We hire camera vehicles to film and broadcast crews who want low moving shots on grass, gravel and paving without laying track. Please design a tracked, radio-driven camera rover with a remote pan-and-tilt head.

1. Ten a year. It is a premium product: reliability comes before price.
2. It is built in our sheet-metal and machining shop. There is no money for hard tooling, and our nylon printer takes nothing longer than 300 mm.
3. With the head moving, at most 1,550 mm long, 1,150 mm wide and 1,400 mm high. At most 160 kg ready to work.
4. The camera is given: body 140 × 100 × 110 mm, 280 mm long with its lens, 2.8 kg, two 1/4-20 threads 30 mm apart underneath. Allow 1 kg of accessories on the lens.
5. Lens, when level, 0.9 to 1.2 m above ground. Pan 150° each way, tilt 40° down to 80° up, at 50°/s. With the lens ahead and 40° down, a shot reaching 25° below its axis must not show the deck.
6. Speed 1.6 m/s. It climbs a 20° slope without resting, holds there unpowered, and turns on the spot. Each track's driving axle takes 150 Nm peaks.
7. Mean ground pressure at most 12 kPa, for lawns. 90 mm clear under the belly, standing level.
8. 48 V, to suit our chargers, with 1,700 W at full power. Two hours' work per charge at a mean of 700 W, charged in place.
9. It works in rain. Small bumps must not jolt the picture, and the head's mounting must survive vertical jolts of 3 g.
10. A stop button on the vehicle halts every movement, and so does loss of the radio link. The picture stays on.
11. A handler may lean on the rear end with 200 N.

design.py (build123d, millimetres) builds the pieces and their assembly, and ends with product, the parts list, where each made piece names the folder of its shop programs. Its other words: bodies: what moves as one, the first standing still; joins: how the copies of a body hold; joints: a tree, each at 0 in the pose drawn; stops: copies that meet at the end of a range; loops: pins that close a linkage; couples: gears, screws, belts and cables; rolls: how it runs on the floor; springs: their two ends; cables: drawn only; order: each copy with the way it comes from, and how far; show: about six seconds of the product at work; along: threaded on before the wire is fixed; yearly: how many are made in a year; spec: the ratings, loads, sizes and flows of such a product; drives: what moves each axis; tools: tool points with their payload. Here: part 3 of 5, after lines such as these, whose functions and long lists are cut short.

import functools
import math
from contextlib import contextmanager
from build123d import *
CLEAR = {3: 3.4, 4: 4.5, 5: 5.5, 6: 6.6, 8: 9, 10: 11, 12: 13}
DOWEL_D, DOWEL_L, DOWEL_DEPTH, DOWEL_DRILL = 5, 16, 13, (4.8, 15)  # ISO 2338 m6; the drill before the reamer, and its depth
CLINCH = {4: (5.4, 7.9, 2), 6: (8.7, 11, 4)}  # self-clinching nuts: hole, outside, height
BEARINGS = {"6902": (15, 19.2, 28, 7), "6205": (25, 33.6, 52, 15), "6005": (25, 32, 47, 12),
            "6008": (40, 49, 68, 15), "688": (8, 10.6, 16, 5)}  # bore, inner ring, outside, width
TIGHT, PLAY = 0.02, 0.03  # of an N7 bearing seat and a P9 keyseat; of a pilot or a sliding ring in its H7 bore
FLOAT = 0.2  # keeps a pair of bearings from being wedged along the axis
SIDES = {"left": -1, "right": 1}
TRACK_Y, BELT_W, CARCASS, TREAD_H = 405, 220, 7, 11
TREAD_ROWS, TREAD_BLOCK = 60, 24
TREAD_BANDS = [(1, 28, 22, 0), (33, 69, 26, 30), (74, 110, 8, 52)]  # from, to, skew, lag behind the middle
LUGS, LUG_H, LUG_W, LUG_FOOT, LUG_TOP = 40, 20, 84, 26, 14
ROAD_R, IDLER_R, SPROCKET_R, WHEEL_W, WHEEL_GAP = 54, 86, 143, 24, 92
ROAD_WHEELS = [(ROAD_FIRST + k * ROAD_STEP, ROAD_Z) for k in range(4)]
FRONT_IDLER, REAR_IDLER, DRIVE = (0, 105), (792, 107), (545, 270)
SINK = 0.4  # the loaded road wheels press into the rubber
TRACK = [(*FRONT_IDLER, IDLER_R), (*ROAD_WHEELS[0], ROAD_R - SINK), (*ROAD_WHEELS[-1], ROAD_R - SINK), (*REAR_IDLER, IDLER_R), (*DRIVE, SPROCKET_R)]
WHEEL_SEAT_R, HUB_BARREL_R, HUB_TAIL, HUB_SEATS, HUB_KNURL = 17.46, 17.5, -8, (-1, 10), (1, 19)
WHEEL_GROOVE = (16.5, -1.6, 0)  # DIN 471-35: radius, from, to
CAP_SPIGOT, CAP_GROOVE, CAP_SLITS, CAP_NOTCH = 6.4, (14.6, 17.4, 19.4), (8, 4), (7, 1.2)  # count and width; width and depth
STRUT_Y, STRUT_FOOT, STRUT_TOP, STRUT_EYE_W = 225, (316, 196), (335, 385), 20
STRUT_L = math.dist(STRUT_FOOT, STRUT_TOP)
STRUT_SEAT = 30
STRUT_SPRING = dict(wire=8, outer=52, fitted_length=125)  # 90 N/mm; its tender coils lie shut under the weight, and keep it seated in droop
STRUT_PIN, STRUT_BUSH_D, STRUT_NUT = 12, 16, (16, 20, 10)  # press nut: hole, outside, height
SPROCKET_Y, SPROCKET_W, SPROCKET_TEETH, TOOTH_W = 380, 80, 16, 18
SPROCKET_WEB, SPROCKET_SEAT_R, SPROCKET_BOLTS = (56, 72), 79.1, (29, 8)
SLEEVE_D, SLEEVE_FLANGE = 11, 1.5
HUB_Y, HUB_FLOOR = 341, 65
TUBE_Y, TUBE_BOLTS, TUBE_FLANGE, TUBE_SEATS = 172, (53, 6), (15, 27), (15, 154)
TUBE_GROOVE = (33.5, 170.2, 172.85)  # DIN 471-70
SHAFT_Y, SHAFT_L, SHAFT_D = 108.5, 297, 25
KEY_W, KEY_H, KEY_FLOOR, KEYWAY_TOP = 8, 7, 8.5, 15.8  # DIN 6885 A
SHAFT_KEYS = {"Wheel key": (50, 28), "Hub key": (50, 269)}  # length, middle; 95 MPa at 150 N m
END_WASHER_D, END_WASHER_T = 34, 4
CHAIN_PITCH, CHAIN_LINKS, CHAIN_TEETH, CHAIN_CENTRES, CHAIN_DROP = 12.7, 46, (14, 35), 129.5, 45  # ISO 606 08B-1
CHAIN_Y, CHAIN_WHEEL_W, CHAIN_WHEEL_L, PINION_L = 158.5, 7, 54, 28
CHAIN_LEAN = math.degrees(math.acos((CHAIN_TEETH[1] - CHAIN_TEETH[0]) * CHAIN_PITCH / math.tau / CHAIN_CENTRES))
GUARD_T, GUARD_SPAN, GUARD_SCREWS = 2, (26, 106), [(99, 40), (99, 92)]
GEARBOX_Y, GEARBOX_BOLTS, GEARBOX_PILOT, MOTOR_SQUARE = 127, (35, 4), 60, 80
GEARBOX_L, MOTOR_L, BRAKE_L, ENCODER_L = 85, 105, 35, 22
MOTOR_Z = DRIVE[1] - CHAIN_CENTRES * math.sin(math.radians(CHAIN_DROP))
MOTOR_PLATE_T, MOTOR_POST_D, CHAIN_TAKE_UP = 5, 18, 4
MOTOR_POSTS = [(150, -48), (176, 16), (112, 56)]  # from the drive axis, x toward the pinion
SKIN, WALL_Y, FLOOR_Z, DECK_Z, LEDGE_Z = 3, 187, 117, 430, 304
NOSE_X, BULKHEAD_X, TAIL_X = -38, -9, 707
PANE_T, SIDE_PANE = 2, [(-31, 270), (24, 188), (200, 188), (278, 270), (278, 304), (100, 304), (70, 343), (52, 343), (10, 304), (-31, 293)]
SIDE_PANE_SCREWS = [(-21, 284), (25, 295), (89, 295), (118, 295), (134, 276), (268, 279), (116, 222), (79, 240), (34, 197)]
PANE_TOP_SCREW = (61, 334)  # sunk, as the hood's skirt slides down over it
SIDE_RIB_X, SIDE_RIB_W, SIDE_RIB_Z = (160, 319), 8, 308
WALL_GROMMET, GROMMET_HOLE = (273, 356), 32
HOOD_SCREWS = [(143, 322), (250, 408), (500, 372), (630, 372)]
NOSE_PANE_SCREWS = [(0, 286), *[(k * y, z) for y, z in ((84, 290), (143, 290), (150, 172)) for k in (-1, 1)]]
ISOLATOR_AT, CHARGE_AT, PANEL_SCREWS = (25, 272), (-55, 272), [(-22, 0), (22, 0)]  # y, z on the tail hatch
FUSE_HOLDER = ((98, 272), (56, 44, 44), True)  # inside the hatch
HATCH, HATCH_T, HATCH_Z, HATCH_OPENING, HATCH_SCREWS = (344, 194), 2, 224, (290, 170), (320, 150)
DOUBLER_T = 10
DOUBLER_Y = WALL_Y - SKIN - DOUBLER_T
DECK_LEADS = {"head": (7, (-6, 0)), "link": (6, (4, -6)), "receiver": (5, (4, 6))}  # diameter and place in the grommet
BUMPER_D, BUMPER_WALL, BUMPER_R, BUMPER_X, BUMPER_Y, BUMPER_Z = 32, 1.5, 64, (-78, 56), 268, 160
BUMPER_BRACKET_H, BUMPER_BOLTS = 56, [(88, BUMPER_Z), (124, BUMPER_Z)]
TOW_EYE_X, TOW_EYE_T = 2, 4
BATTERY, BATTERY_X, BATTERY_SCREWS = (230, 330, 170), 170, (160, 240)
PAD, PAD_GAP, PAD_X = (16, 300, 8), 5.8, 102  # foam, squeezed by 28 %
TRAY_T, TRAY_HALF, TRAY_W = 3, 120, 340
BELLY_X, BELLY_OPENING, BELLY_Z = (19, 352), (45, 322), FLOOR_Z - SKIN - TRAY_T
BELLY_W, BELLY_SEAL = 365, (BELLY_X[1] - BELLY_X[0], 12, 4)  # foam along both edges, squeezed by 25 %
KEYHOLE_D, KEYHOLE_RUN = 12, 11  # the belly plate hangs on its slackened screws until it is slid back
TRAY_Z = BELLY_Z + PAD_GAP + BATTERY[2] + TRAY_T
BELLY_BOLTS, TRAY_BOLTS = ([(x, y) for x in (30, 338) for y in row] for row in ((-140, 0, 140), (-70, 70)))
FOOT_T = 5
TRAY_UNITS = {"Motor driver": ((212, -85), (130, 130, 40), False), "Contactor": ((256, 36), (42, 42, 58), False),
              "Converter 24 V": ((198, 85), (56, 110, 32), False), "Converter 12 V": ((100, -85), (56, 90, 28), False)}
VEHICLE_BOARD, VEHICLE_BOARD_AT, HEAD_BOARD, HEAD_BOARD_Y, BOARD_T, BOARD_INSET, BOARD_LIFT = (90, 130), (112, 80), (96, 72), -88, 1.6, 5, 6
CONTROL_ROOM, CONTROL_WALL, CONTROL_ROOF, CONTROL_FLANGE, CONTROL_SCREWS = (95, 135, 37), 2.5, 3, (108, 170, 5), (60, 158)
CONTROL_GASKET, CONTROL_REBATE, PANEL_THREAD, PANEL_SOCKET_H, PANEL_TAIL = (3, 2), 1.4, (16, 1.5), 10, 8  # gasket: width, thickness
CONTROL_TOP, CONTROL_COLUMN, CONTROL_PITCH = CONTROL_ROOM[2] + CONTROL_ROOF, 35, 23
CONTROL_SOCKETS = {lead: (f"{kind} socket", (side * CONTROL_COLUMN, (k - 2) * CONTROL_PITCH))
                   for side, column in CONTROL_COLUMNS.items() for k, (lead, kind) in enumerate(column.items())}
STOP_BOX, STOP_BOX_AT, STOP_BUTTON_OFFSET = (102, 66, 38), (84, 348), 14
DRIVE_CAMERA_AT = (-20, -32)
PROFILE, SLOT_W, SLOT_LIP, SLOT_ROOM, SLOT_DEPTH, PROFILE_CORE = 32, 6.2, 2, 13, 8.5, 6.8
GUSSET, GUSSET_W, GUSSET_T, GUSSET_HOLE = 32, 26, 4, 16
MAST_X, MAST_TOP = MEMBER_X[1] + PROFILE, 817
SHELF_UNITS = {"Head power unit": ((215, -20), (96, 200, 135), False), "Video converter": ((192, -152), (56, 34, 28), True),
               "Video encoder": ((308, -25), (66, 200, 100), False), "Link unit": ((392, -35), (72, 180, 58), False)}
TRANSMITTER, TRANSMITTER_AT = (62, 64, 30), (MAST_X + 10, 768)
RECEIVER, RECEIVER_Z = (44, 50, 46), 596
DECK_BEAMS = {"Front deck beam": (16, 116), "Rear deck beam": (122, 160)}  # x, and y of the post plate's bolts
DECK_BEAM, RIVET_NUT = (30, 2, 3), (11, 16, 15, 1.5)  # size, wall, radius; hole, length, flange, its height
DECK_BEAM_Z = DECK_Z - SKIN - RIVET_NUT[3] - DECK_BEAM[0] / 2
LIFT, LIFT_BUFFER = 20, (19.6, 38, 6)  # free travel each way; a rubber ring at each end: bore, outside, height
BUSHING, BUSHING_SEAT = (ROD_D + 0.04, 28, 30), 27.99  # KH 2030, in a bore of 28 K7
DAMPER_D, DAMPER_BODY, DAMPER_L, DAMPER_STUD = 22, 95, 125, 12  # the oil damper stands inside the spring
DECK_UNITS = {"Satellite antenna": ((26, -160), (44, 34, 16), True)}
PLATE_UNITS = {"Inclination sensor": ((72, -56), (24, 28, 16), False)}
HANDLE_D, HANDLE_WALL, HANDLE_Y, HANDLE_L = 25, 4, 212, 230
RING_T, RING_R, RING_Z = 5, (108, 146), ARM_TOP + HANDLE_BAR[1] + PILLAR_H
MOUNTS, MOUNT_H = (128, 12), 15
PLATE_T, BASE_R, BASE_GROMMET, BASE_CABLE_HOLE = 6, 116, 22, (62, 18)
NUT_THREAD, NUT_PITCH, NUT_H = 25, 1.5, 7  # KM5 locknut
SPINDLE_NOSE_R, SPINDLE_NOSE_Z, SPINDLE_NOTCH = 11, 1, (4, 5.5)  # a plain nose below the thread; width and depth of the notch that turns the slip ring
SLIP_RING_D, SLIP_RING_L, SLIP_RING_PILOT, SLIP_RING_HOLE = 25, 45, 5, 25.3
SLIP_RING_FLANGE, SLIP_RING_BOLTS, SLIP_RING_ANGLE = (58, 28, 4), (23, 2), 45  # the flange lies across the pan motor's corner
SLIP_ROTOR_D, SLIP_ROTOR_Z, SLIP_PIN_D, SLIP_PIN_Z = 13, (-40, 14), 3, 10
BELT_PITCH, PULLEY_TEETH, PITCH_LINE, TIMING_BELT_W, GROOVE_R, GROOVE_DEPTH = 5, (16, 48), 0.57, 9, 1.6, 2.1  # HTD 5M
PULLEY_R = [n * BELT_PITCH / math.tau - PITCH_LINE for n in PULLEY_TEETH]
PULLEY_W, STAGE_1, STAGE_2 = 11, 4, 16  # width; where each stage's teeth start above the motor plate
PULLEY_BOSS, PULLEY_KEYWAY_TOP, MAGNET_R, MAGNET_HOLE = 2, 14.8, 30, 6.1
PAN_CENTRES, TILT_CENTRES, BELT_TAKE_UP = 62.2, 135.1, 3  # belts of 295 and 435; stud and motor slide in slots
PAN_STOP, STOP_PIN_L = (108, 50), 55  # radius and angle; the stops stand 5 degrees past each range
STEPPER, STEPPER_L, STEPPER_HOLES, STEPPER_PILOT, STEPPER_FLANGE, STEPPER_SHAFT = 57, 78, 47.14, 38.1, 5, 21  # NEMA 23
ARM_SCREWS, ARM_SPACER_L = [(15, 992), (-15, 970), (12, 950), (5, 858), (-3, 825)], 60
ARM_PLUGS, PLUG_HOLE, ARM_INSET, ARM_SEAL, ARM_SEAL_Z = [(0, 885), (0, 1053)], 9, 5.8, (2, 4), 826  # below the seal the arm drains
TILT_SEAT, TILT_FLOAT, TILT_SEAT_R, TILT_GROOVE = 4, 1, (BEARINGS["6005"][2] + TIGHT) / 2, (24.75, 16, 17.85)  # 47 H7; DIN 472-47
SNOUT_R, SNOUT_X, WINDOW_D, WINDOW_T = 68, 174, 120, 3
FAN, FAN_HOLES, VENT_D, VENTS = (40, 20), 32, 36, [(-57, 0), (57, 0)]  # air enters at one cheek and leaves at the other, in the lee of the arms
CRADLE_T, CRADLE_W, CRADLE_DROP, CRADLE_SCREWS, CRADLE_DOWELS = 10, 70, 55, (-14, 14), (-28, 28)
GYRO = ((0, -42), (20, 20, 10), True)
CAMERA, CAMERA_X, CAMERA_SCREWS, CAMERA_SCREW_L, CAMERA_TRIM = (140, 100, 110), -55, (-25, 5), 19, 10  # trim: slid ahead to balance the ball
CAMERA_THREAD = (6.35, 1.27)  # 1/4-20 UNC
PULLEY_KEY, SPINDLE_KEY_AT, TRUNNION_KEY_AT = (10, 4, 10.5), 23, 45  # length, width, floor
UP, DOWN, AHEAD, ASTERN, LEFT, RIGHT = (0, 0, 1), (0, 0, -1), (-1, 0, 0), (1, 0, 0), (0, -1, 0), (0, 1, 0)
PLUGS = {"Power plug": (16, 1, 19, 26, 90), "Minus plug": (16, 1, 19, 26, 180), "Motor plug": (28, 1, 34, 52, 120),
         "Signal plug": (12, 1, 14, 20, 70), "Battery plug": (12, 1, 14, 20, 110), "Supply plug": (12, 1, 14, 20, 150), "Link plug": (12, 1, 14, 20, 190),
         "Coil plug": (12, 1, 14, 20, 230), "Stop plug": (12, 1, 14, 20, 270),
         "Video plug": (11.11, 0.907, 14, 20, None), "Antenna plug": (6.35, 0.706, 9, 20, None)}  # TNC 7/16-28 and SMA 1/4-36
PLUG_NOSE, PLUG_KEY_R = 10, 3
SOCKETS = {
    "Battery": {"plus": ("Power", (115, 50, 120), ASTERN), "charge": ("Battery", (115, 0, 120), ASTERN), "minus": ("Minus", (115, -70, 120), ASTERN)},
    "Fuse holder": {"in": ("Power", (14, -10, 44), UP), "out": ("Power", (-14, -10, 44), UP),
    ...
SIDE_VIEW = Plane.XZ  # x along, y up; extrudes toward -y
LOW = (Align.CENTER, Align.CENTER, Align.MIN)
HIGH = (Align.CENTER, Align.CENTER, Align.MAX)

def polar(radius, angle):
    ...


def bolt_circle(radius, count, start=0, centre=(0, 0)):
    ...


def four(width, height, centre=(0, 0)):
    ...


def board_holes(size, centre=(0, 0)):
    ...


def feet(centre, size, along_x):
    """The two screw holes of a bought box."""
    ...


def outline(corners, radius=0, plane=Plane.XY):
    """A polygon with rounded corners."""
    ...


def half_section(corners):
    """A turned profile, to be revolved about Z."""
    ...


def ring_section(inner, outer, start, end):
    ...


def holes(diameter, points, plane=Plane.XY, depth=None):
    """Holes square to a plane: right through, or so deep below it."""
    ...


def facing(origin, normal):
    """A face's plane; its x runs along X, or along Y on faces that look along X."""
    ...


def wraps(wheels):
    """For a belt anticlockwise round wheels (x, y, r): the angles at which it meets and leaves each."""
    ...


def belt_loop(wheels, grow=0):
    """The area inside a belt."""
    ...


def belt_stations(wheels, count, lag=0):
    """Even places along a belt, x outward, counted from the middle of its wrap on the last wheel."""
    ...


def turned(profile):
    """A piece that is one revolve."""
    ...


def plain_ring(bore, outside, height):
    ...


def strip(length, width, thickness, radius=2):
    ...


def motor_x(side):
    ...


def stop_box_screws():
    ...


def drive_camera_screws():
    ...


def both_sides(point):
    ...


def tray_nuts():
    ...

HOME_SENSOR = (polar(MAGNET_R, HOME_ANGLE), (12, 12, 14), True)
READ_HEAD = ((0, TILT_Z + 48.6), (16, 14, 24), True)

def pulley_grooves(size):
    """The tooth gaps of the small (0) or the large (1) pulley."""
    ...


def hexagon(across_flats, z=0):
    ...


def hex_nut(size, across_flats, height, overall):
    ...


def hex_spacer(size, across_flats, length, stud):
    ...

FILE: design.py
def make_board_spacer():
    return hex_spacer(3, 5, BOARD_LIFT, 3)


def make_cover_spacer():
    return hex_spacer(4, 7, ARM_SPACER_L, PLATE_T)


def make_shaft_nut():
    with BuildPart() as nut:
        revolve(half_section([(NUT_THREAD / 2, 0), (19, 0, 2), (19, NUT_H), (NUT_THREAD / 2, NUT_H)]), Axis.Z)
        with PolarLocations(19, 4):
            Box(4, 5, 3 * NUT_H, mode=Mode.SUBTRACT)
    return nut.part


def make_inner_ring(number):
    bore, land, _, width = BEARINGS[number]
    return plain_ring(bore, land, width)


def make_outer_ring(number):
    """With its balls and seals."""
    _, land, outside, width = BEARINGS[number]
    inner, outer = land / 2 + 0.02, outside / 2
    race = outer - 0.4 * (outer - inner)
    return turned([(inner, 0.3), (race, 0.3), (race, 0), (outer, 0), (outer, width), (race, width), (race, width - 0.3), (inner, width - 0.3)])


def circlip(bore, outside, thickness):
    with BuildPart() as clip:
        revolve(ring_section(bore / 2, outside / 2, 0, thickness), Axis.Z, 325)
    return clip.part


def make_wheel_circlip():
    return circlip(2 * WHEEL_GROOVE[0], 41, 1.5)


def make_tilt_circlip():
    return circlip(41, 2 * TILT_GROOVE[0], 1.75)


def make_tilt_shim():
    return plain_ring(37, 46.9, TILT_FLOAT)


def make_pivot_circlip():
    """DIN 471-70, with its lugs 8.1 high."""
    with BuildPart() as clip:
        add(circlip(2 * TUBE_GROOVE[0], 80, 2.5))
        for start in (0, 311):
            revolve(Rot(Z=start) * ring_section(TUBE_GROOVE[0], TUBE_GROOVE[0] + 8.1, 0, 2.5), Axis.Z, 14)
            holes(3, [polar(38, start + 7)])
    return clip.part


def make_strut_nut():
    hole, outside, height = STRUT_NUT
    return turned([(STRUT_PIN / 2, -3), (hole / 2 + 0.05, -3, 0.3), (hole / 2 + 0.05, 0), (outside / 2, 0), (outside / 2, height), (STRUT_PIN / 2, height)])


def make_rivet_nut():
    hole, length, flange, height = RIVET_NUT
    return turned([(4, -length), (hole / 2, -length, 0.5), (hole / 2, 0), (flange / 2, 0), (flange / 2, height), (4, height)])


def make_insert():
    return turned([(2, -8), (2.5, -8), (2.5, 0), (2, 0)])


def make_dowel():
    return turned([(0, 0), (DOWEL_D / 2, 0, 0.4), (DOWEL_D / 2, DOWEL_L, 0.4), (0, DOWEL_L)])


def make_hole_plug():
    ribs = PLUG_HOLE / 2 + 0.2
    return turned([(0, -3), (ribs, -3, 0.5), (ribs, 0), (5.5, 0), (5.5, 1, 0.5), (0, 1)])


def make_lift_buffer():
    return plain_ring(*LIFT_BUFFER)


def make_lift_damper():
    return turned([(0, -DAMPER_STUD), (4, -DAMPER_STUD, 0.5), (4, 0), (DAMPER_D / 2, 0, 1), (DAMPER_D / 2, DAMPER_BODY, 1), (4.03, DAMPER_BODY), (4.03, 20), (0, 20)])


def make_lift_damper_rod():
    return turned([(0, 50), (4, 50), (4, DAMPER_L - 4), (7, DAMPER_L - 4), (7, DAMPER_L), (4, DAMPER_L), (4, DAMPER_L + 16, 0.5), (0, DAMPER_L + 16)])


def make_fan():
    with BuildPart() as fan:
        add(strip(FAN[0], FAN[0], FAN[1], 4))
        holes(VENT_D + 1, [(0, 0)])
        Cylinder(9, FAN[1], align=LOW)
        with PolarLocations(VENT_D / 2 - 4, 4):
            Box(11, 2, 3, align=LOW)
        holes(CLEAR[3], four(FAN_HOLES, FAN_HOLES))
    return fan.part


def make_vent_mesh():
    return turned([(0, 0), (VENT_D / 2 + 2.5, 0), (VENT_D / 2 + 2.5, 0.4), (0, 0.4)])


def make_stud_nut():
    return hex_nut(16, 24, 14.8, 19.6)


def make_clinch_nut(size):
    hole, outside, height = CLINCH[size]
    return turned([(size / 2, -0.9), (hole / 2, -0.9), (hole / 2, 0), (outside / 2, 0), (outside / 2, height), (size / 2, height)])


def make_lip_seal():
    return turned([(19.7, 1), (21.5, 1), (21.5, 5), (24, 5), (24, 0), (26.15, 0), (26.15, 7), (20.5, 7)])


def make_v_ring():
    return turned([(15.1, 0), (19.5, 0), (19.5, 3), (17.5, 3), (21, 6.7), (19.6, 6.7), (15.1, 3.2)])


def make_sprocket_sleeve():
    """Takes a screw's clamping force past the polyethylene."""
    foot, shank = SPROCKET_WEB[0] - SPROCKET_WEB[1], SLEEVE_D / 2 - 0.03
    return turned([(4.25, foot), (shank, foot, 0.4), (shank, 0), (8, 0), (8, SLEEVE_FLANGE), (4.25, SLEEVE_FLANGE)])


def parallel_key(length, width, height):
    with BuildPart() as key:
        with BuildSketch(Plane.YZ):
            SlotOverall(length, width, rotation=90)
        extrude(amount=height)
    return key.part


def make_wheel_key():
    return parallel_key(SHAFT_KEYS["Wheel key"][0], KEY_W, KEY_H)


def make_hub_key():
    return parallel_key(SHAFT_KEYS["Hub key"][0], KEY_W, KEY_H)


def make_pulley_key():
    return parallel_key(*PULLEY_KEY[:2], 4)


def make_track_belt():
    """Chevron blocks outside, one row of drive lugs inside."""
    gap = 360 / SPROCKET_TEETH
    lug_lag = math.radians((gap / 2 - sum(wraps(TRACK)[-1]) / 2) % gap) * SPROCKET_R
    blocks = []
    for hand in (-1, 1):
        for start, end, skew, lag in TREAD_BANDS:
            corners = [(-(skew + TREAD_BLOCK) / 2, start), ((TREAD_BLOCK - skew) / 2, start), ((TREAD_BLOCK + skew) / 2, end), ((skew - TREAD_BLOCK) / 2, end)]
            with BuildPart() as block:
                extrude(outline([(u, hand * w) for u, w in corners], plane=Plane.YZ.offset(CARCASS / 2)), CARCASS / 2 + TREAD_H + 2 * SINK)
            blocks += [place * block.part for place in belt_stations(TRACK, TREAD_ROWS, lag + 9 * hand)]
    with BuildPart() as lug:
        extrude(outline([(2, -LUG_FOOT / 2), (2, LUG_FOOT / 2), (-LUG_H, LUG_TOP / 2), (-LUG_H, -LUG_TOP / 2)]), LUG_W / 2, both=True)
    with BuildPart() as belt:
        with BuildSketch():
            add(belt_loop(TRACK, CARCASS))
            add(belt_loop(TRACK), mode=Mode.SUBTRACT)
        extrude(amount=BELT_W / 2, both=True)
        add([*blocks, *[place * lug.part for place in belt_stations(TRACK, LUGS, lug_lag)]])
        split(bisect_by=facing((0, 0, 0), (0, 1, 0)))
    return belt.part


def make_strut_body():
    """The damper's tube with its lower eye and spring seat, along x."""
    with BuildPart() as body:
        revolve(outline([(10, 0), (10, 9), (24, 9), (24, 27), (STRUT_SEAT, 27), (STRUT_SEAT, 17), (125, 17), (125, 6.05), (50, 6.05), (50, 0)]), Axis.X)
        Cylinder(14, STRUT_EYE_W)
        holes(14.04, [(0, 0)])
    return body.part


def make_strut_rod():
    """The damper's rod with its upper eye and spring seat."""
    seat = STRUT_SEAT + STRUT_SPRING["fitted_length"]
    with BuildPart() as rod:
        revolve(outline([(70, 0), (70, 6), (seat - 6, 6), (seat - 6, 18), (seat, 18), (seat, 27), (seat + 4, 27), (seat + 10, 8), (STRUT_L - 9, 8), (STRUT_L - 9, 0)]), Axis.X)
        with Locations((STRUT_L, 0)):
            Cylinder(13, STRUT_EYE_W)
        holes(STRUT_BUSH_D, [(STRUT_L, 0)])
    return rod.part


CHAIN = [(CHAIN_CENTRES, 0, CHAIN_TEETH[0] * CHAIN_PITCH / math.tau), (0, 0, CHAIN_TEETH[1] * CHAIN_PITCH / math.tau)]


def make_chain():
    with BuildPart() as chain:
        for side in (-1, 1):
            with BuildSketch(Plane.XY.offset(side * 3.9)):
                add(belt_loop(CHAIN, 5.5))
                add(belt_loop(CHAIN, -5.5), mode=Mode.SUBTRACT)
            extrude(amount=side * 3.3)
        with Locations(*belt_stations(CHAIN, CHAIN_LINKS)):
            Cylinder(4.25, 9)
    return chain.part


def chain_wheel(teeth, hub, length, bore, key, key_top):
    pitch_r = teeth * CHAIN_PITCH / math.tau
    with BuildSketch() as gap:
        with BuildLine():
            seat = CenterArc((0, 0), 4.3, 115, 130)
            Polyline(seat @ 1, (4.5, -6.3), (4.5, 6.3), seat @ 0)
        make_face()
    with BuildPart() as wheel:
        with BuildSketch():
            Circle(pitch_r + 3.5)
            with PolarLocations(pitch_r, teeth):
                add(gap.sketch, mode=Mode.SUBTRACT)
        extrude(amount=-CHAIN_WHEEL_W)
        Cylinder(hub / 2, length, align=HIGH)
        holes(bore, [(0, 0)])
        Box(key_top, key, 100, align=(Align.MIN, Align.CENTER, Align.CENTER), mode=Mode.SUBTRACT)
    return wheel.part


def make_chain_wheel():
    return chain_wheel(CHAIN_TEETH[1], 48, CHAIN_WHEEL_L, SHAFT_D, KEY_W, KEYWAY_TOP)


def make_chain_pinion():
    return chain_wheel(CHAIN_TEETH[0], 41, PINION_L, 20, 6, 12.8)


GEARBOX_SHAFT = CHAIN_Y + CHAIN_WHEEL_W / 2 - GEARBOX_Y - 0.3


def make_gearbox_case():
    with BuildPart() as case:
        Cylinder(MOTOR_SQUARE / 2, GEARBOX_L, align=HIGH)
        Cylinder(GEARBOX_PILOT / 2, 3, align=LOW)
        with BuildSketch(Plane.XY.offset(-GEARBOX_L)):
            RectangleRounded(MOTOR_SQUARE + 1, MOTOR_SQUARE + 1, 8)
        extrude(amount=25)
        holes(25.06, [(0, 0)])
        holes(6, bolt_circle(*GEARBOX_BOLTS, 45), depth=14)
    return case.part


def make_gearbox_output():
    shoulder = GEARBOX_SHAFT + 0.3 - PINION_L
    with BuildPart() as shaft:
        revolve(half_section([(0, -50), (12.5, -50), (12.5, shoulder), (10, shoulder), (10, GEARBOX_SHAFT, 0.8), (0, GEARBOX_SHAFT)]), Axis.Z)
        with Locations((9.5, 0, shoulder + 13)):
            Box(6, 6, 22)
        holes(8, [(0, 0)], Plane.XY.offset(GEARBOX_SHAFT), 19)
    return shaft.part


def make_motor_rotor():
    with BuildPart() as rotor:
        front, rear = -GEARBOX_L - 20, -GEARBOX_L - MOTOR_L + 20
        tail = -GEARBOX_L - MOTOR_L - BRAKE_L - 14
        revolve(half_section([(0, -50.5), (9.5, -50.5), (9.5, front), (22, front), (22, rear), (9.5, rear), (9.5, tail), (0, tail)]), Axis.Z)
    return rotor.part


def sockets_of(unit):
    """Each socket of a unit: its name, its plug and its face."""
    return [(name, f"{kind} plug", facing(at, way)) for name, (kind, at, way) in SOCKETS.get(unit, {}).items()]


def plug_keys(plug):
    """The places of a plug's two keys; coaxial plugs have none."""
    code = PLUGS[plug][4]
    return [Rot(Z=angle) * Pos(PLUG_KEY_R, 0, -PLUG_NOSE) for angle in (0, code) if code]


def keyed_sockets(unit, boss=0):
    for _, plug, face in sockets_of(unit):
        if boss:
            with Locations(face.location):
                Cylinder(PLUGS[plug][0] / 2 + 2, boss, align=HIGH)
        holes(PLUGS[plug][0], [(0, 0)], face, PLUG_NOSE)
        for key in plug_keys(plug):
            with Locations(face.location * key):
                Box(2, 1.6, 6)


def make_plug(name):
    """Its insert stands in a threaded sleeve."""
    size, _, diameter, length, _ = PLUGS[name]
    with BuildPart() as plug:
        revolve(half_section([(0, 1 - PLUG_NOSE), (size / 2, 1 - PLUG_NOSE, 0.5), (size / 2, 0), (diameter / 2, 0), (diameter / 2, 0.4 * length, 0.6),
                              (0.42 * diameter, 0.4 * length), (0.32 * diameter, length), (0, length)]), Axis.Z)
        for key in plug_keys(name):
            with Locations(key):
                Box(2.4, 2, 7, mode=Mode.SUBTRACT)
    return plug.part


def make_panel_socket(name):
    with BuildPart() as socket:
        Cylinder(PANEL_THREAD[0] / 2, PANEL_TAIL, align=HIGH)
        extrude(hexagon(18), 4)
        Cylinder(7.5, PANEL_SOCKET_H, align=LOW)
        keyed_sockets(name)
    return socket.part


def make_socket_nut():
    with BuildPart() as nut:
        extrude(hexagon(19), 3)
        holes(PANEL_THREAD[0], [(0, 0)])
    return nut.part


def make_motor_stator():
    with BuildPart() as stator:
        with BuildSketch():
            RectangleRounded(MOTOR_SQUARE, MOTOR_SQUARE, 10)
        extrude(amount=-MOTOR_L)
        holes(19.06, [(0, 0)])
        holes(45, [(0, 0)], Plane.XY.offset(-19.8), MOTOR_L - 39.6)
        keyed_sockets("Motor stator")
    return stator.part


def make_motor_brake():
    with BuildPart() as brake:
        revolve(ring_section(9.6, 38, 0, BRAKE_L), Axis.Z)
        keyed_sockets("Motor brake", boss=12)
    return brake.part


def make_motor_encoder():
    with BuildPart() as encoder:
        revolve(half_section([(0, 0), (28, 0, 3), (28, ENCODER_L), (10, ENCODER_L), (10, 6), (0, 6)]), Axis.Z)
        keyed_sockets("Motor encoder", boss=12)
    return encoder.part

def make_unit(name, fins=0):
    """A bought box with two screw feet."""
    others = {"Fuse holder": FUSE_HOLDER, "Home sensor": HOME_SENSOR, "Read head": READ_HEAD, "Gyro": GYRO}
    _, size, along_x = (TRAY_UNITS | SHELF_UNITS | DECK_UNITS | PLATE_UNITS | others)[name]
    with BuildPart() as unit:
        with BuildSketch():
            RectangleRounded(size[0], size[1], min(4, size[0] / 5))
        extrude(amount=size[2])
        chamfer(unit.edges().group_by(Axis.Z)[-1], 1)
        with BuildSketch():
            SlotOverall(size[not along_x] + 23, 11, rotation=0 if along_x else 90)
        extrude(amount=FOOT_T)
        holes(CLEAR[4], feet((0, 0), size, along_x))
        if fins:
            with Locations((0, 0, size[2])), GridLocations(size[0] / (fins + 1), 0, fins, 1):
                Box(size[0] / (2 * fins + 2), size[1] + 2, 6, mode=Mode.SUBTRACT)
        keyed_sockets(name)
    return unit.part


def make_battery():
    with BuildPart() as battery:
        with BuildSketch():
            RectangleRounded(*BATTERY[:2], 8)
        extrude(amount=BATTERY[2])
        chamfer(battery.edges().group_by(Axis.Z)[-1], 3)
        keyed_sockets("Battery")
        holes(6, four(*BATTERY_SCREWS), facing((0, 0, 0), DOWN), 15)
        with Locations(*[(k * BATTERY[0] / 2, 0, 70) for k in (-1, 1)]):  # grips
            Box(40, 100, 28, mode=Mode.SUBTRACT)
    return battery.part


def panel_unit(knob):
    """A flanged unit that passes a 22.3 hole from outside."""
    with BuildPart() as unit:
        with BuildSketch():
            SlotOverall(58, 36)
        extrude(amount=4)
        Cylinder(11, 40, align=HIGH)
        Cylinder(15, 14, align=LOW)
        if knob:
            Box(8, 32, 30, align=LOW)
        holes(CLEAR[4], PANEL_SCREWS)
    return unit.part


def make_isolator():
    return panel_unit(True)


def make_charge_socket():
    return panel_unit(False)


def grommet(bore, hole=GROMMET_HOLE, wall=SKIN):
    neck = hole / 2
    return turned([(bore, -wall - 2), (neck + 1.5, -wall - 2, 1), (neck + 1.5, -wall), (neck, -wall), (neck, 0), (neck + 4, 0), (neck + 4, 3, 2), (bore, 3)])


def make_blind_grommet():
    return grommet(0)


def make_deck_grommet():
    with BuildPart() as entry:
        add(grommet(0))
        for diameter, at in DECK_LEADS.values():
            holes(diameter, [at])
    return entry.part


def make_base_grommet():
    return grommet(9, BASE_GROMMET, PLATE_T)


def make_cable_clip():
    with BuildPart() as clip:
        Box(26, 26, 2, align=LOW)
        with BuildSketch(Plane.YZ):
            with Locations((0, 19)):
                RectangleRounded(24, 38, 9)
                RectangleRounded(20, 32, 7, mode=Mode.SUBTRACT)
        extrude(amount=5, both=True)
    return clip.part


def make_stop_box():
    with BuildPart() as box:
        with BuildSketch():
            RectangleRounded(*STOP_BOX[:2], 6)
        extrude(amount=STOP_BOX[2])
        fillet(box.edges().group_by(Axis.Z)[-1], 3)
        with BuildSketch(Plane.YZ.offset(-STOP_BOX[0] / 2)):
            with Locations((-15, 18), (15, 18)):
                RegularPolygon(9, 6)
        extrude(amount=-14)
        revolve(ring_section(7, 10, -8, 0), Axis.Z)  # its rear entry lines the hole in the bulkhead
        holes(4, [(-38, 0), (38, 0)], facing((0, 0, 0), (0, 0, -1)), 10)
    return box.part


def make_stop_collar():
    return turned([(0, 0), (15, 0), (15, 12, 3), (0, 12)])


def make_stop_button():
    return turned([(0, 0), (9, 0), (9, 3), (17, 5), (17, 12, 3), (0, 14)])


def make_drive_camera():
    with BuildPart() as camera:
        with Locations((4, 0, 0)):
            Box(26, 36, 72, align=HIGH)
        with Locations(Plane.YZ.offset(-9).location * Pos(0, -54)):
            Cylinder(13, 2.5, align=HIGH)
        holes(4, [(-5, -11), (-5, 11)], depth=10)
    return camera.part


def make_gusset():
    """A die-cast corner: one foot along x, one along z, a rib at each side."""
    with BuildPart() as gusset:
        extrude(outline([(0, 0), (GUSSET, 0), (GUSSET, GUSSET_T), (GUSSET_T, GUSSET), (0, GUSSET)], plane=SIDE_VIEW), GUSSET_W / 2, both=True)
        with Locations((GUSSET_T, 0, GUSSET_T)):
            Box(GUSSET, GUSSET_W - 6, GUSSET, align=(Align.MIN, Align.CENTER, Align.MIN), mode=Mode.SUBTRACT)
        holes(CLEAR[5], [(GUSSET_HOLE, 0)])
        holes(CLEAR[5], [(0, GUSSET_HOLE)], Plane.YZ)
    return gusset.part


def make_end_cap():
    with BuildPart() as cap:
        with BuildSketch():
            RectangleRounded(PROFILE, PROFILE, 2)
        extrude(amount=3)
        Cylinder(PROFILE_CORE / 2 + 0.2, 8, align=HIGH)  # ribbed
    return cap.part


def make_slot_nut():
    with BuildPart() as nut:
        Box(14, SLOT_ROOM - 1, 3.8, align=HIGH)
        holes(5, [(0, 0)])
    return nut.part


def make_transmitter():
    """Its back lies on z = 0, and y is up."""
    width, height, depth = TRANSMITTER
    with BuildPart() as box:
        with BuildSketch():
            RectangleRounded(width, height + 24, 5)
        extrude(amount=depth)
        with Locations((8, 0, depth)), GridLocations(9, 0, 4, 1):
            Box(3, height, 3, mode=Mode.SUBTRACT)
        screws = [(MAST_X - TRANSMITTER_AT[0], k * height / 2) for k in (-1, 1)]
        holes(CLEAR[5], screws)
        holes(10.5, screws, Plane.XY.offset(depth), depth - GUSSET_T)
        holes(4, [(-24, depth / 2), (24, depth / 2)], Plane.YZ.offset(width / 2), 10)
        holes(6, [(-16, -depth / 2), (16, -depth / 2)], facing((0, height / 2 + 12, 0), (0, 1, 0)), 10)
        keyed_sockets("Transmitter")
    return box.part


def make_receiver():
    with BuildPart() as box:
        with BuildSketch():
            RectangleRounded(*RECEIVER[:2], 3)
        extrude(amount=RECEIVER[2])
        holes(CLEAR[5], [(0, -15), (0, 15)])
        holes(10.5, [(0, -15), (0, 15)], Plane.XY.offset(RECEIVER[2]), RECEIVER[2] - GUSSET_T)
        keyed_sockets("Receiver")
    return box.part


def make_long_antenna():
    return turned([(0, -44), (5, -44, 1), (5, 0), (8, 0), (8, 14), (6.5, 16), (6.5, 225), (9, 227), (9, 249, 2), (0, 249)])


def make_antenna_nut():
    return hex_nut(10, 16, 5, 5)


def make_antenna_washer():
    return plain_ring(10.5, 20, 2)


def make_stub_antenna():
    return turned([(0, -8), (3, -8), (3, 0), (9, 0), (9, 18), (8, 20), (8, 94, 2), (0, 94)])


def make_whip_antenna():
    """Knuckled above its plug."""
    with BuildPart() as antenna:
        revolve(half_section([(0, -8), (3, -8), (3, 0), (5, 0), (5, 44), (0, 44)]), Axis.Z)
        with Locations(Pos(Z=44) * Rot(Y=22)):
            Sphere(5.6)
            Cone(4.6, 3.6, 88, align=LOW)
    return antenna.part


def make_ball_bushing():
    return plain_ring(*BUSHING)


def make_star_knob():
    with BuildPart() as knob:
        with BuildSketch(Plane.XY.offset(12)):
            Circle(18)
            with PolarLocations(21, 5):
                Circle(7, mode=Mode.SUBTRACT)
        extrude(amount=14)
        Cylinder(8, 12, align=LOW)
        Cylinder(3, 70, align=HIGH)
    return knob.part


def make_handle_plug():
    ribs = HANDLE_D / 2 - HANDLE_WALL + 0.25
    return turned([(0, -12), (ribs, -12, 1), (ribs, 0), (HANDLE_D / 2, 0), (HANDLE_D / 2, 3, 1), (0, 3)])


def make_rubber_mount():
    with BuildPart() as mount:
        revolve(half_section([(0, -RING_T), (2.5, -RING_T), (2.5, 0), (12.5, 0), (12.5, 2), (9, 6), (9, 9), (11, 13), (11, MOUNT_H), (0, MOUNT_H)]), Axis.Z)
        holes(5, [(0, 0)], Plane.XY.offset(MOUNT_H), 8)
    return mount.part


def make_mount_cup():
    """The bright lower plate of a rubber mount."""
    return turned([(12.5, 0), (17, 0), (17, 4, 1), (12.5, 4)])


def make_head_socket():
    return turned([(0, -12), (10, -12), (10, 0), (13, 0), (13, 5), (10, 5), (10, 16), (0, 16)])


def make_head_plug():
    return turned([(10, 0), (13, 0), (13, 18), (10, 20), (10, 48), (6, 72), (0, 72), (0, 10), (10, 10)])


def make_slip_ring_stator():
    with BuildPart() as stator:
        with BuildSketch():
            SlotOverall(*SLIP_RING_FLANGE[:2])
        extrude(amount=-SLIP_RING_FLANGE[2])
        revolve(half_section([(0, -SLIP_RING_L), (SLIP_RING_D / 2, -SLIP_RING_L, 1), (SLIP_RING_D / 2, SLIP_RING_PILOT, 1), (0, SLIP_RING_PILOT)]), Axis.Z)
        holes(SLIP_ROTOR_D + 2 * PLAY, [(0, 0)], Plane.XY.offset(SLIP_RING_PILOT), SLIP_RING_PILOT - SLIP_ROTOR_Z[0] + FLOAT)
        holes(CLEAR[4], bolt_circle(*SLIP_RING_BOLTS))
    return stator.part


def make_slip_ring_rotor():
    """Its pin lies loose in the spindle's notch, so that it is turned without side load, and not by its leads."""
    bottom, top = SLIP_ROTOR_Z
    with BuildPart() as rotor:
        revolve(half_section([(0, bottom), (SLIP_ROTOR_D / 2, bottom), (SLIP_ROTOR_D / 2, top, 0.5), (0, top)]), Axis.Z)
        with BuildSketch(Plane.YZ):
            with Locations((0, SLIP_PIN_Z)):
                Circle(SLIP_PIN_D / 2)
        extrude(amount=SPINDLE_NOSE_R)
    return rotor.part


def make_stepper_case():
    with BuildPart() as case:
        Box(STEPPER, STEPPER, STEPPER_L, align=HIGH)
        chamfer(case.edges().filter_by(Axis.Z), 3)
        Cylinder(STEPPER_PILOT / 2, 1.6, align=LOW)
        holes(8.06, [(0, 0)], Plane.XY.offset(2), 62.2)
        with Locations((0, 0, -STEPPER_FLANGE)), GridLocations(STEPPER, STEPPER, 2, 2):  # the corners take a screw's head, or keep a nut from turning
            Box(17.4, 17.4, STEPPER_L, align=HIGH, mode=Mode.SUBTRACT)
        holes(5, four(STEPPER_HOLES, STEPPER_HOLES))
    return case.part


def make_stepper_shaft():
    with BuildPart() as shaft:
        revolve(half_section([(0, -60), (4, -60), (4, STEPPER_SHAFT, 0.5), (0, STEPPER_SHAFT)]), Axis.Z)
        with Locations((4.5, 0, STEPPER_SHAFT)):
            Box(2, 8, 15, align=HIGH, mode=Mode.SUBTRACT)
    return shaft.part


def make_motor_pulley():
    with BuildPart() as pulley:
        revolve(half_section([(4, -1), (14.5, -1), (14.5, 0), (PULLEY_R[0], 0), (PULLEY_R[0], PULLEY_W), (14.5, PULLEY_W), (14.5, PULLEY_W + 1), (4, PULLEY_W + 1)]), Axis.Z)
        extrude(pulley_grooves(0), PULLEY_W, mode=Mode.SUBTRACT)
        holes(4, [(0, PULLEY_W / 2)], Plane.YZ.offset(13), 13)
    return pulley.part


def make_set_screw():
    with BuildPart() as screw:
        Cylinder(2, 6, align=HIGH)
        extrude(hexagon(2), -2.3, mode=Mode.SUBTRACT)
    return screw.part


def timing_belt(centres):
    pulleys = [(0, 0, PULLEY_R[1]), (centres, 0, PULLEY_R[0])]
    with BuildPart() as belt:
        with BuildSketch():
            add(belt_loop(pulleys, 1.6))
            add(belt_loop(pulleys), mode=Mode.SUBTRACT)
        extrude(amount=TIMING_BELT_W)
    return belt.part


def make_pan_belt():
    return timing_belt(PAN_CENTRES)


def make_tilt_belt():
    return timing_belt(TILT_CENTRES)


def make_home_magnet():
    return turned([(0, 0), (3, 0), (3, 3), (0, 3)])


def make_stop_pin():
    return turned([(0, 0), (4, 0, 0.4), (4, STOP_PIN_L, 0.4), (0, STOP_PIN_L)])


def make_buffer():
    return plain_ring(8, 12, 5)


def make_camera_screw():
    shank = CAMERA_THREAD[0] / 2
    return turned([(0, -CAMERA_SCREW_L), (shank, -CAMERA_SCREW_L, 0.4), (shank, 0), (11, 0, 1), (11, 10, 1), (0, 10)])


def make_encoder_ring():
    return turned([(12.51, 0), (15.5, 0), (15.5, PULLEY_BOSS), (41, PULLEY_BOSS), (41, 10), (20, 10), (20, PULLEY_W + PULLEY_BOSS), (12.51, PULLEY_W + PULLEY_BOSS)])


def make_camera():
    front = CAMERA_X + CAMERA[0] / 2
    with BuildPart() as camera:
        with Locations((CAMERA_X, 0, 0)):
            Box(*CAMERA)
        fillet(camera.edges().filter_by(Axis.X), 8)
        revolve(outline([(front, 0), (front, 33), (35, 33), (35, 42), (120, 42), (128, 48), (156, 48), (156, 43), (150, 43), (154, 0)]), Axis.X)
        with Locations((75, 48, 0)):  # the lens's zoom, focus and iris motors
            Box(70, 24, 44)
        holes(CAMERA_THREAD[0], [(x, 0) for x in CAMERA_SCREWS], facing((0, 0, -CRADLE_DROP), (0, 0, -1)), 10)
    return camera.part


def make_window():
    return turned([(0, 0), (WINDOW_D / 2, 0), (WINDOW_D / 2, WINDOW_T), (0, WINDOW_T)])


# ================================================================ where each copy stands, in the order of assembly
FLIP = Rot(X=180)
places, bodies, joins, joints, couples, steps = {}, {"chassis": []}, [], [], [], [[]]
stops, loops, springs, drives = [], [], [], []


def way_of(place, local=UP):
    return [round(v, 6) for v in (place * Pos(*local)).position - place.position]


def point_of(place, local=(0, 0, 0)):
    return [round(v, 3) for v in (place * Pos(*local)).position]


def stand(piece, place, body):
    """Lists one copy, and gives its name."""
    places.setdefault(piece, []).append(place)
    copy = f"{piece}-{len(places[piece])}"
    bodies.setdefault(body, []).append(copy)
    return copy


def put(piece, where, body="chassis", way=None, travel=400, join=(), **how):
    """One step: copies of a piece come in, along their own z unless a way is given. Gives the first copy's name."""
    where = where if isinstance(where, list) else [where]
    copies = [stand(piece, place, body) for place in where]
    joins.extend([copy, other, join[0]] for copy in copies for other in join[1:])
    steps[-1].append({"put": copies, **(how or {"from": way or way_of(where[0]), "travel": travel})})
    return copies[0]


def put_unit(parts, way, travel=400):
    """The parts (piece, place, body) of one bought unit come in together."""
    copies = [stand(*part) for part in parts]
    steps[-1].append({"put": copies, "from": way, "travel": travel})
    return copies


@contextmanager
def group(name, way=None, travel=600, path=None):
    """What is put inside is built aside first, and comes in as one."""
    steps.append([])
    yield
    inside = steps.pop()
    steps[-1] += [{"group": name, "steps": inside}, {"put": ["@" + name], **({"path": path} if path else {"from": way, "travel": travel})}]


def spread(frame, points, z=0, flip=False):
    return [frame * Pos(x, y, z) * (FLIP if flip else Pos()) for x, y in points]


def hinge(name, on, moves, frame, **more):
    joints.append({"name": name, "type": "hinge", "on": on, "moves": moves, "at": point_of(frame), "axis": way_of(frame), **more})


def bearing(number, place, shaft, housing, way=None, slides=False):
    """Shaft and housing are (copy, body). An outer ring that slides is not pressed."""
    inner, outer = put_unit([(f"Inner ring {number}", place, shaft[1]), (f"Outer ring {number}", place, housing[1])], way or way_of(place))
    # Turning shafts are k5; on a standing axle or stud the inner ring is pushed on, and a screw holds it.
    joins.append([inner, shaft[0], "press"])
    if not slides:
        joins.append([outer, housing[0], "press"])


def clinch(size, where, sheet):
    put(f"Clinch nut M{size}", where, travel=30, join=("press", sheet))


def next_copy(piece):
    return f"{piece}-{len(places.get(piece, [])) + 1}"


def across(side, point, y):
    """At (x, z), y from the centre plane, with its own z pointing outward."""
    return Pos(point[0], side * y, point[1]) * Rot(X=-90 * side)


def flat_on(side, y, thickness):
    """For a plate drawn in side view, with its inner face y from the centre plane."""
    return Pos(Y=side * y + thickness * (side > 0)) * Rot(X=90)


def level(z):
    return Pos(Z=z)


def lay_tub():
    pan = put("Floor pan", Pos())
    clinch(6, spread(level(FLOOR_Z), BELLY_BOLTS + TRAY_BOLTS), pan)
    clinch(6, spread(Plane.YZ.location, four(*HATCH_SCREWS, (0, HATCH_Z)), TAIL_X - SKIN, flip=True), pan)
    walls = [put(f"{name.title()} wall", flat_on(side, WALL_Y - SKIN, SKIN), way=(0, side, 0), join=("weld", pan)) for name, side in SIDES.items()]  # TIG
    beams = [put(name, Pos(x, 0, DECK_BEAM_Z) * Rot(Z=90), join=("weld", *walls)) for name, (x, _) in DECK_BEAMS.items()]
    put("Bulkhead", Pos(), join=("weld", pan, *walls))
    for side, wall in zip((-1, 1), walls):
        put("Side rib", Pos(sum(SIDE_RIB_X) / 2, side * (WALL_Y + SIDE_RIB_W / 2), SIDE_RIB_Z), way=(0, side, 0), join=("weld", wall))
    for beam, bolt in zip(beams, DECK_BEAMS.values()):
        put("Rivet nut", spread(level(DECK_BEAM_Z + DECK_BEAM[0] / 2), both_sides(bolt)), join=("crimp", beam))
    nose = Plane.YZ.location * level(NOSE_X)
    put("Nose pane", nose * level(SKIN), path=[(100, 0, 0), (0, 0, 300)])
    put("Flange screw M4x12", spread(nose, NOSE_PANE_SCREWS, flip=True))
    put("Lock nut M4", spread(nose, NOSE_PANE_SCREWS, SKIN + PANE_T), path=[(100, 0, 0), (0, 0, 300)])
    for side in (-1, 1):
        put("Side pane", flat_on(side, WALL_Y - SKIN - PANE_T, PANE_T), path=[(200, 0, 0), (0, -20 * side, 0), (0, 0, 300)])
        put("Flange screw M4x12", [across(side, p, WALL_Y) for p in SIDE_PANE_SCREWS])
        put("Countersunk screw M4x12", across(side, PANE_TOP_SCREW, WALL_Y))
        put("Lock nut M4", [across(side, p, WALL_Y - SKIN - PANE_T) * FLIP for p in (*SIDE_PANE_SCREWS, PANE_TOP_SCREW)],
            path=[(0, -20 * side, 0), (200, 0, 0), (0, 0, 300)])
    with group("bumper", AHEAD):
        bumper = put("Bumper", level(BUMPER_Z))
        for side in (-1, 1):
            corner = Pos(BUMPER_X[1], side * WALL_Y, BUMPER_Z) * Rot(X=90 - 90 * side)
            bracket = put("Bumper bracket", corner, way=ASTERN, join=("weld", bumper))
            put("Bumper gusset", level(15) * corner * Pos(SKIN, SKIN), way=UP, join=("weld", bracket))
            put("Tow eye", across(side, (TOW_EYE_X, BUMPER_Z + BUMPER_D / 2), BUMPER_Y - TOW_EYE_T / 2) * Rot(Z=90 + 90 * side), way=UP, join=("weld", bumper))
    for side, wall in zip((-1, 1), walls):
        put("Button screw M8x16", [across(side, p, WALL_Y + SKIN) for p in BUMPER_BOLTS])
        put("Lock nut M8", [across(side, p, WALL_Y - SKIN) * FLIP for p in BUMPER_BOLTS], travel=40)
        put("Blind grommet", across(side, WALL_GROMMET, WALL_Y), join=("snap", wall))
        clinch(6, [across(side, p, WALL_Y - SKIN) * FLIP for p in HOOD_SCREWS], wall)
    put("Drive camera", Pos(*DRIVE_CAMERA_AT, LEDGE_Z - SKIN), path=[(100, 0, 0), (0, 0, 300)])
    put("Button screw M4x12", spread(level(LEDGE_Z), drive_camera_screws()))
    station = Plane((BULKHEAD_X, *STOP_BOX_AT), x_dir=(0, 1, 0), z_dir=AHEAD).location
    button = station * Pos(STOP_BUTTON_OFFSET, 0, STOP_BOX[2])
    put_unit([("Stop box", station, "chassis"), ("Stop collar", button, "chassis"), ("Stop button", button * level(12), "chassis")], AHEAD)
    put("Button screw M4x12", spread(Plane.YZ.location, stop_box_screws(), BULKHEAD_X + SKIN), travel=60)


def on_shaft(side, y):
    """On the drive axis, with x toward the keys and the pinion."""
    return across(side, DRIVE, y) * Rot(Z=CHAIN_DROP if side > 0 else CHAIN_DROP + 180)


def lay_axle(name, side):
    shaft_body, out, inward = f"{name} sprocket", (0, side, 0), (0, -side, 0)
    at = functools.partial(on_shaft, side)
    with group(f"{name} axle", out):
        tube = put("Axle tube", across(side, DRIVE, TUBE_Y))
        shaft = next_copy("Drive shaft")
        bearing("6205", at(TUBE_Y), (shaft, shaft_body), (tube, "chassis"), inward)
        put("Drive shaft", at(SHAFT_Y), shaft_body)
        bearing("6205", at(TUBE_Y + TUBE_SEATS[1]), (shaft, shaft_body), (tube, "chassis"))
        put("Lip seal", at(HUB_Y + 1), join=("press", tube))
    with group(f"{name} doubler", path=[(0, -90 * side, 0), (0, 0, 300)]):
        doubler = put("Wall doubler", flat_on(side, DOUBLER_Y, DOUBLER_T))
        put("Strut nut", across(side, STRUT_TOP, DOUBLER_Y) * FLIP, join=("press", doubler))
    put("Cap screw M8x25", spread(across(side, DRIVE, TUBE_Y + TUBE_FLANGE[1]), bolt_circle(*TUBE_BOLTS)))
    put("Shaft spacer", at(CHAIN_Y + CHAIN_WHEEL_W / 2), shaft_body, inward, 80)
    for piece, (_, z) in SHAFT_KEYS.items():
        put(piece, at(SHAFT_Y + z) * Pos(X=KEY_FLOOR), shaft_body, way_of(at(0), ASTERN), 30, ("press", shaft))


def lay_chain(name, side, pinion):
    shaft_body, at = f"{name} sprocket", functools.partial(on_shaft, side)
    wheel = put("Chain wheel", at(CHAIN_Y + CHAIN_WHEEL_W / 2), shaft_body, path=[(0, -60 * side, 0), (0, 0, 300)])
    end = at(CHAIN_Y + CHAIN_WHEEL_W / 2 - CHAIN_WHEEL_L) * FLIP
    put("End washer", end, shaft_body, travel=60)
    put("Cap screw M8x20", end * level(END_WASHER_T), shaft_body, travel=60)
    hinge(f"{name} drive", "chassis", shaft_body, across(-1, DRIVE, -side * (TUBE_Y + 85)))
    chain = put("Chain", at(CHAIN_Y), in_place="opened")
    guard = at(WALL_Y - SKIN) * Rot(Z=-CHAIN_LEAN)
    with group(f"{name} guard", path=[way_of(guard, (0, 0, -11)), way_of(guard, (0, -400, 0))]):
        clinch(4, spread(guard, GUARD_SCREWS, -GUARD_T, flip=True), put("Chain guard", guard))
    put("Button screw M4x8", spread(guard, GUARD_SCREWS, SKIN), travel=60)
    couples.append({"follows": f"{name} pinion", "drive": f"{name} drive", "between": [pinion, wheel], "belt": chain})


def lay_gearmotor(name, side):
    face = across(side, (motor_x(side), MOTOR_Z), GEARBOX_Y) * Rot(Z=90 + 90 * side)
    shaft, pinion_body, rotor_body = face * Rot(Z=CHAIN_DROP), f"{name} pinion", f"{name} rotor"
    plate = on_shaft(side, GEARBOX_Y)
    with group(f"{name} gearmotor", path=[(0, -13 * side, 0), (-12, 0, 145), (-45, 0, 70), (0, 0, 300)]):
        put("Motor plate", plate)
        _, output, stator, rotor, _, _ = put_unit([
            ("Gearbox case", face, "chassis"), ("Gearbox output", shaft, pinion_body),
            ("Motor stator", face * level(-GEARBOX_L), "chassis"), ("Motor rotor", face, rotor_body),
            ("Motor brake", face * level(-GEARBOX_L - MOTOR_L - BRAKE_L), "chassis"),
            ("Motor encoder", face * level(-GEARBOX_L - MOTOR_L - BRAKE_L - ENCODER_L), "chassis")], (0, -side, 0))
        put("Cap screw M6x16", spread(face, bolt_circle(*GEARBOX_BOLTS, 45), MOTOR_PLATE_T))
        end = shaft * level(GEARBOX_SHAFT + 0.3)
        pinion = put("Chain pinion", end, pinion_body)
        put("End washer", end, pinion_body)
        put("Cap screw M8x20", end * level(END_WASHER_T), pinion_body)
        put("Motor post", spread(plate, MOTOR_POSTS, MOTOR_PLATE_T))
        put("Button screw M8x16", spread(plate, MOTOR_POSTS, flip=True), travel=40)
    put("Flange screw M8x16", spread(on_shaft(side, WALL_Y), MOTOR_POSTS), travel=60)
    axis = across(-1, (motor_x(side), MOTOR_Z), 0)
    hinge(pinion_body, "chassis", pinion_body, Pos(Y=side * (GEARBOX_Y - 20)) * axis)
    hinge(rotor_body, "chassis", rotor_body, axis)
    couples.append({"follows": rotor_body, "drive": pinion_body, "ratio": 10, "between": [rotor, output], "unit": True})
    # 2.4 N m and 3,000 rpm through 10 x 35 / 14, at 87 %
    drives.append({"joint": f"{name} drive", "by": [stator, rotor], "rated": 52, "peak": 150, "speed": 720, "brake": True})
    return pinion


def lay_cross_bars(points, path):
    for point in points:
        put("Cross bar", across(1, point, -DOUBLER_Y), path=path)
    for side in (-1, 1):
        put("Button screw M8x25", [across(side, p, WALL_Y) for p in points])


def lay_units(units, z, screw):
    for piece, unit in units.items():
        put(piece, Pos(*unit[0], z))
        put(screw, spread(level(z + FOOT_T), feet(*unit)))


def plug_in(*units):
    for unit in units:
        for place in places[unit]:
            for _, plug, face in sockets_of(unit):
                put(plug, place * face.location, travel=30)


def lay_board(piece, frame, size, body):
    put("Board spacer", spread(frame, board_holes(size)), body)
    put(piece, frame * level(BOARD_LIFT), body)
    put("Cap screw M3x6", spread(frame, board_holes(size), BOARD_LIFT + BOARD_T), body)


CONTROL = Pos(*VEHICLE_BOARD_AT, TRAY_Z)


def lay_electrics():
    with group("tray", DOWN):  # the tub stands on trestles
        tray = put("Battery tray", Pos())
        clinch(4, spread(level(TRAY_Z - TRAY_T), tray_nuts(), flip=True), tray)
        put("Battery pad", spread(level(TRAY_Z - TRAY_T), [(BATTERY_X + k * PAD_X, 0) for k in (-1, 1)], flip=True), join=("glue", tray))
        lay_units(TRAY_UNITS, TRAY_Z, "Button screw M4x10")
        lay_board("Vehicle board", CONTROL, VEHICLE_BOARD, "chassis")
        put("Control gasket", CONTROL, join=("glue", tray))
        with group("control cover", UP):
            put("Control cover", CONTROL)
            for piece, at in CONTROL_SOCKETS.values():
                put(piece, CONTROL * Pos(*at, CONTROL_TOP))
            put("Socket nut", spread(CONTROL, [at for _, at in CONTROL_SOCKETS.values()], CONTROL_ROOM[2], flip=True))
        put("Button screw M4x10", spread(CONTROL, four(*CONTROL_SCREWS), CONTROL_FLANGE[2]))
        plug_in("Signal socket", "Stop socket", "Coil socket", "Supply socket", "Converter 24 V", "Converter 12 V")
    put("Button screw M6x10", spread(level(BELLY_Z), TRAY_BOLTS, flip=True), travel=60)
    put("Button screw M6x16", spread(level(BELLY_Z - SKIN), BELLY_BOLTS, flip=True), travel=60)  # tightened once the battery hangs on them
    with group("battery", path=[(KEYHOLE_RUN, 0, 0), (0, 0, -400)]):
        plate = put("Belly plate", Pos())
        put("Belly seal", spread(level(BELLY_Z), both_sides((sum(BELLY_X) / 2, (BELLY_W - BELLY_SEAL[1]) / 2))), join=("glue", plate))
        put("Battery", Pos(BATTERY_X, 0, BELLY_Z))
        put("Button screw M6x16", spread(level(BELLY_Z - SKIN), four(*BATTERY_SCREWS, (BATTERY_X, 0)), flip=True))
    plug_in("Battery", "Motor driver", "Contactor", "Motor stator", "Motor brake", "Motor encoder")
    tail = Plane.YZ.location * level(TAIL_X)
    with group("tail hatch", ASTERN):
        put("Tail hatch", tail)
        for piece, at in (("Isolator", ISOLATOR_AT), ("Charge socket", CHARGE_AT)):
            face = tail * Pos(*at, HATCH_T)
            put(piece, face)
            put("Button screw M4x12", spread(face, PANEL_SCREWS, 4))
            put("Lock nut M4", spread(face, PANEL_SCREWS, -HATCH_T, flip=True))
        put("Fuse holder", tail * Pos(*FUSE_HOLDER[0]) * FLIP)
        put("Button screw M4x12", spread(tail, feet(*FUSE_HOLDER), HATCH_T))
        put("Lock nut M4", spread(tail, feet(*FUSE_HOLDER), -FOOT_T, flip=True))
        plug_in("Fuse holder")
    put("Button screw M6x10", spread(tail, four(*HATCH_SCREWS, (0, HATCH_Z)), HATCH_T))


def lay_wheel(name, piece, centre, axle, frame_body, hand):
    seat = centre * (FLIP if hand == "inner" else Pos()) * level(WHEEL_GAP / 2)
    body, behind = f"{name} {hand}", way_of(seat, DOWN)
    with group(body, way_of(seat), 100):
        hub = put("Wheel hub", seat, body)
        wheel = put(piece, seat, body, behind, join=("press", hub))
        put("Wheel circlip", seat * FLIP, body, join=("snap", hub))
        bearing("6902", seat * level(HUB_SEATS[0]) * FLIP, (axle, frame_body), (hub, body))
        put("Wheel spacer", seat * level(HUB_SEATS[0]), frame_body)
        bearing("6902", seat * level(HUB_SEATS[1]), (axle, frame_body), (hub, body))
    put("Flange screw M8x16", seat * level(HUB_SEATS[1] + BEARINGS["6902"][3]), frame_body, travel=100)
    put("Wheel cap", seat * level(WHEEL_W - CAP_SPIGOT), body, travel=100, join=("snap", hub))
    hinge(body, frame_body, body, Pos(*point_of(seat, (0, 0, WHEEL_W / 2))) * Rot(X=90))
    return body, wheel

def lay_wheels(name, side, axles, hand):
    kinds = [*[(f"wheel {k + 1}", "Road wheel", p) for k, p in enumerate(ROAD_WHEELS)],
             ("rear idler", "Rear idler", REAR_IDLER), ("front idler", "Front idler", FRONT_IDLER)]
    return [lay_wheel(f"{name} {kind}", piece, across(side, point, TRACK_Y), axle, f"{name} frame", hand) for (kind, piece, point), axle in zip(kinds, axles)]
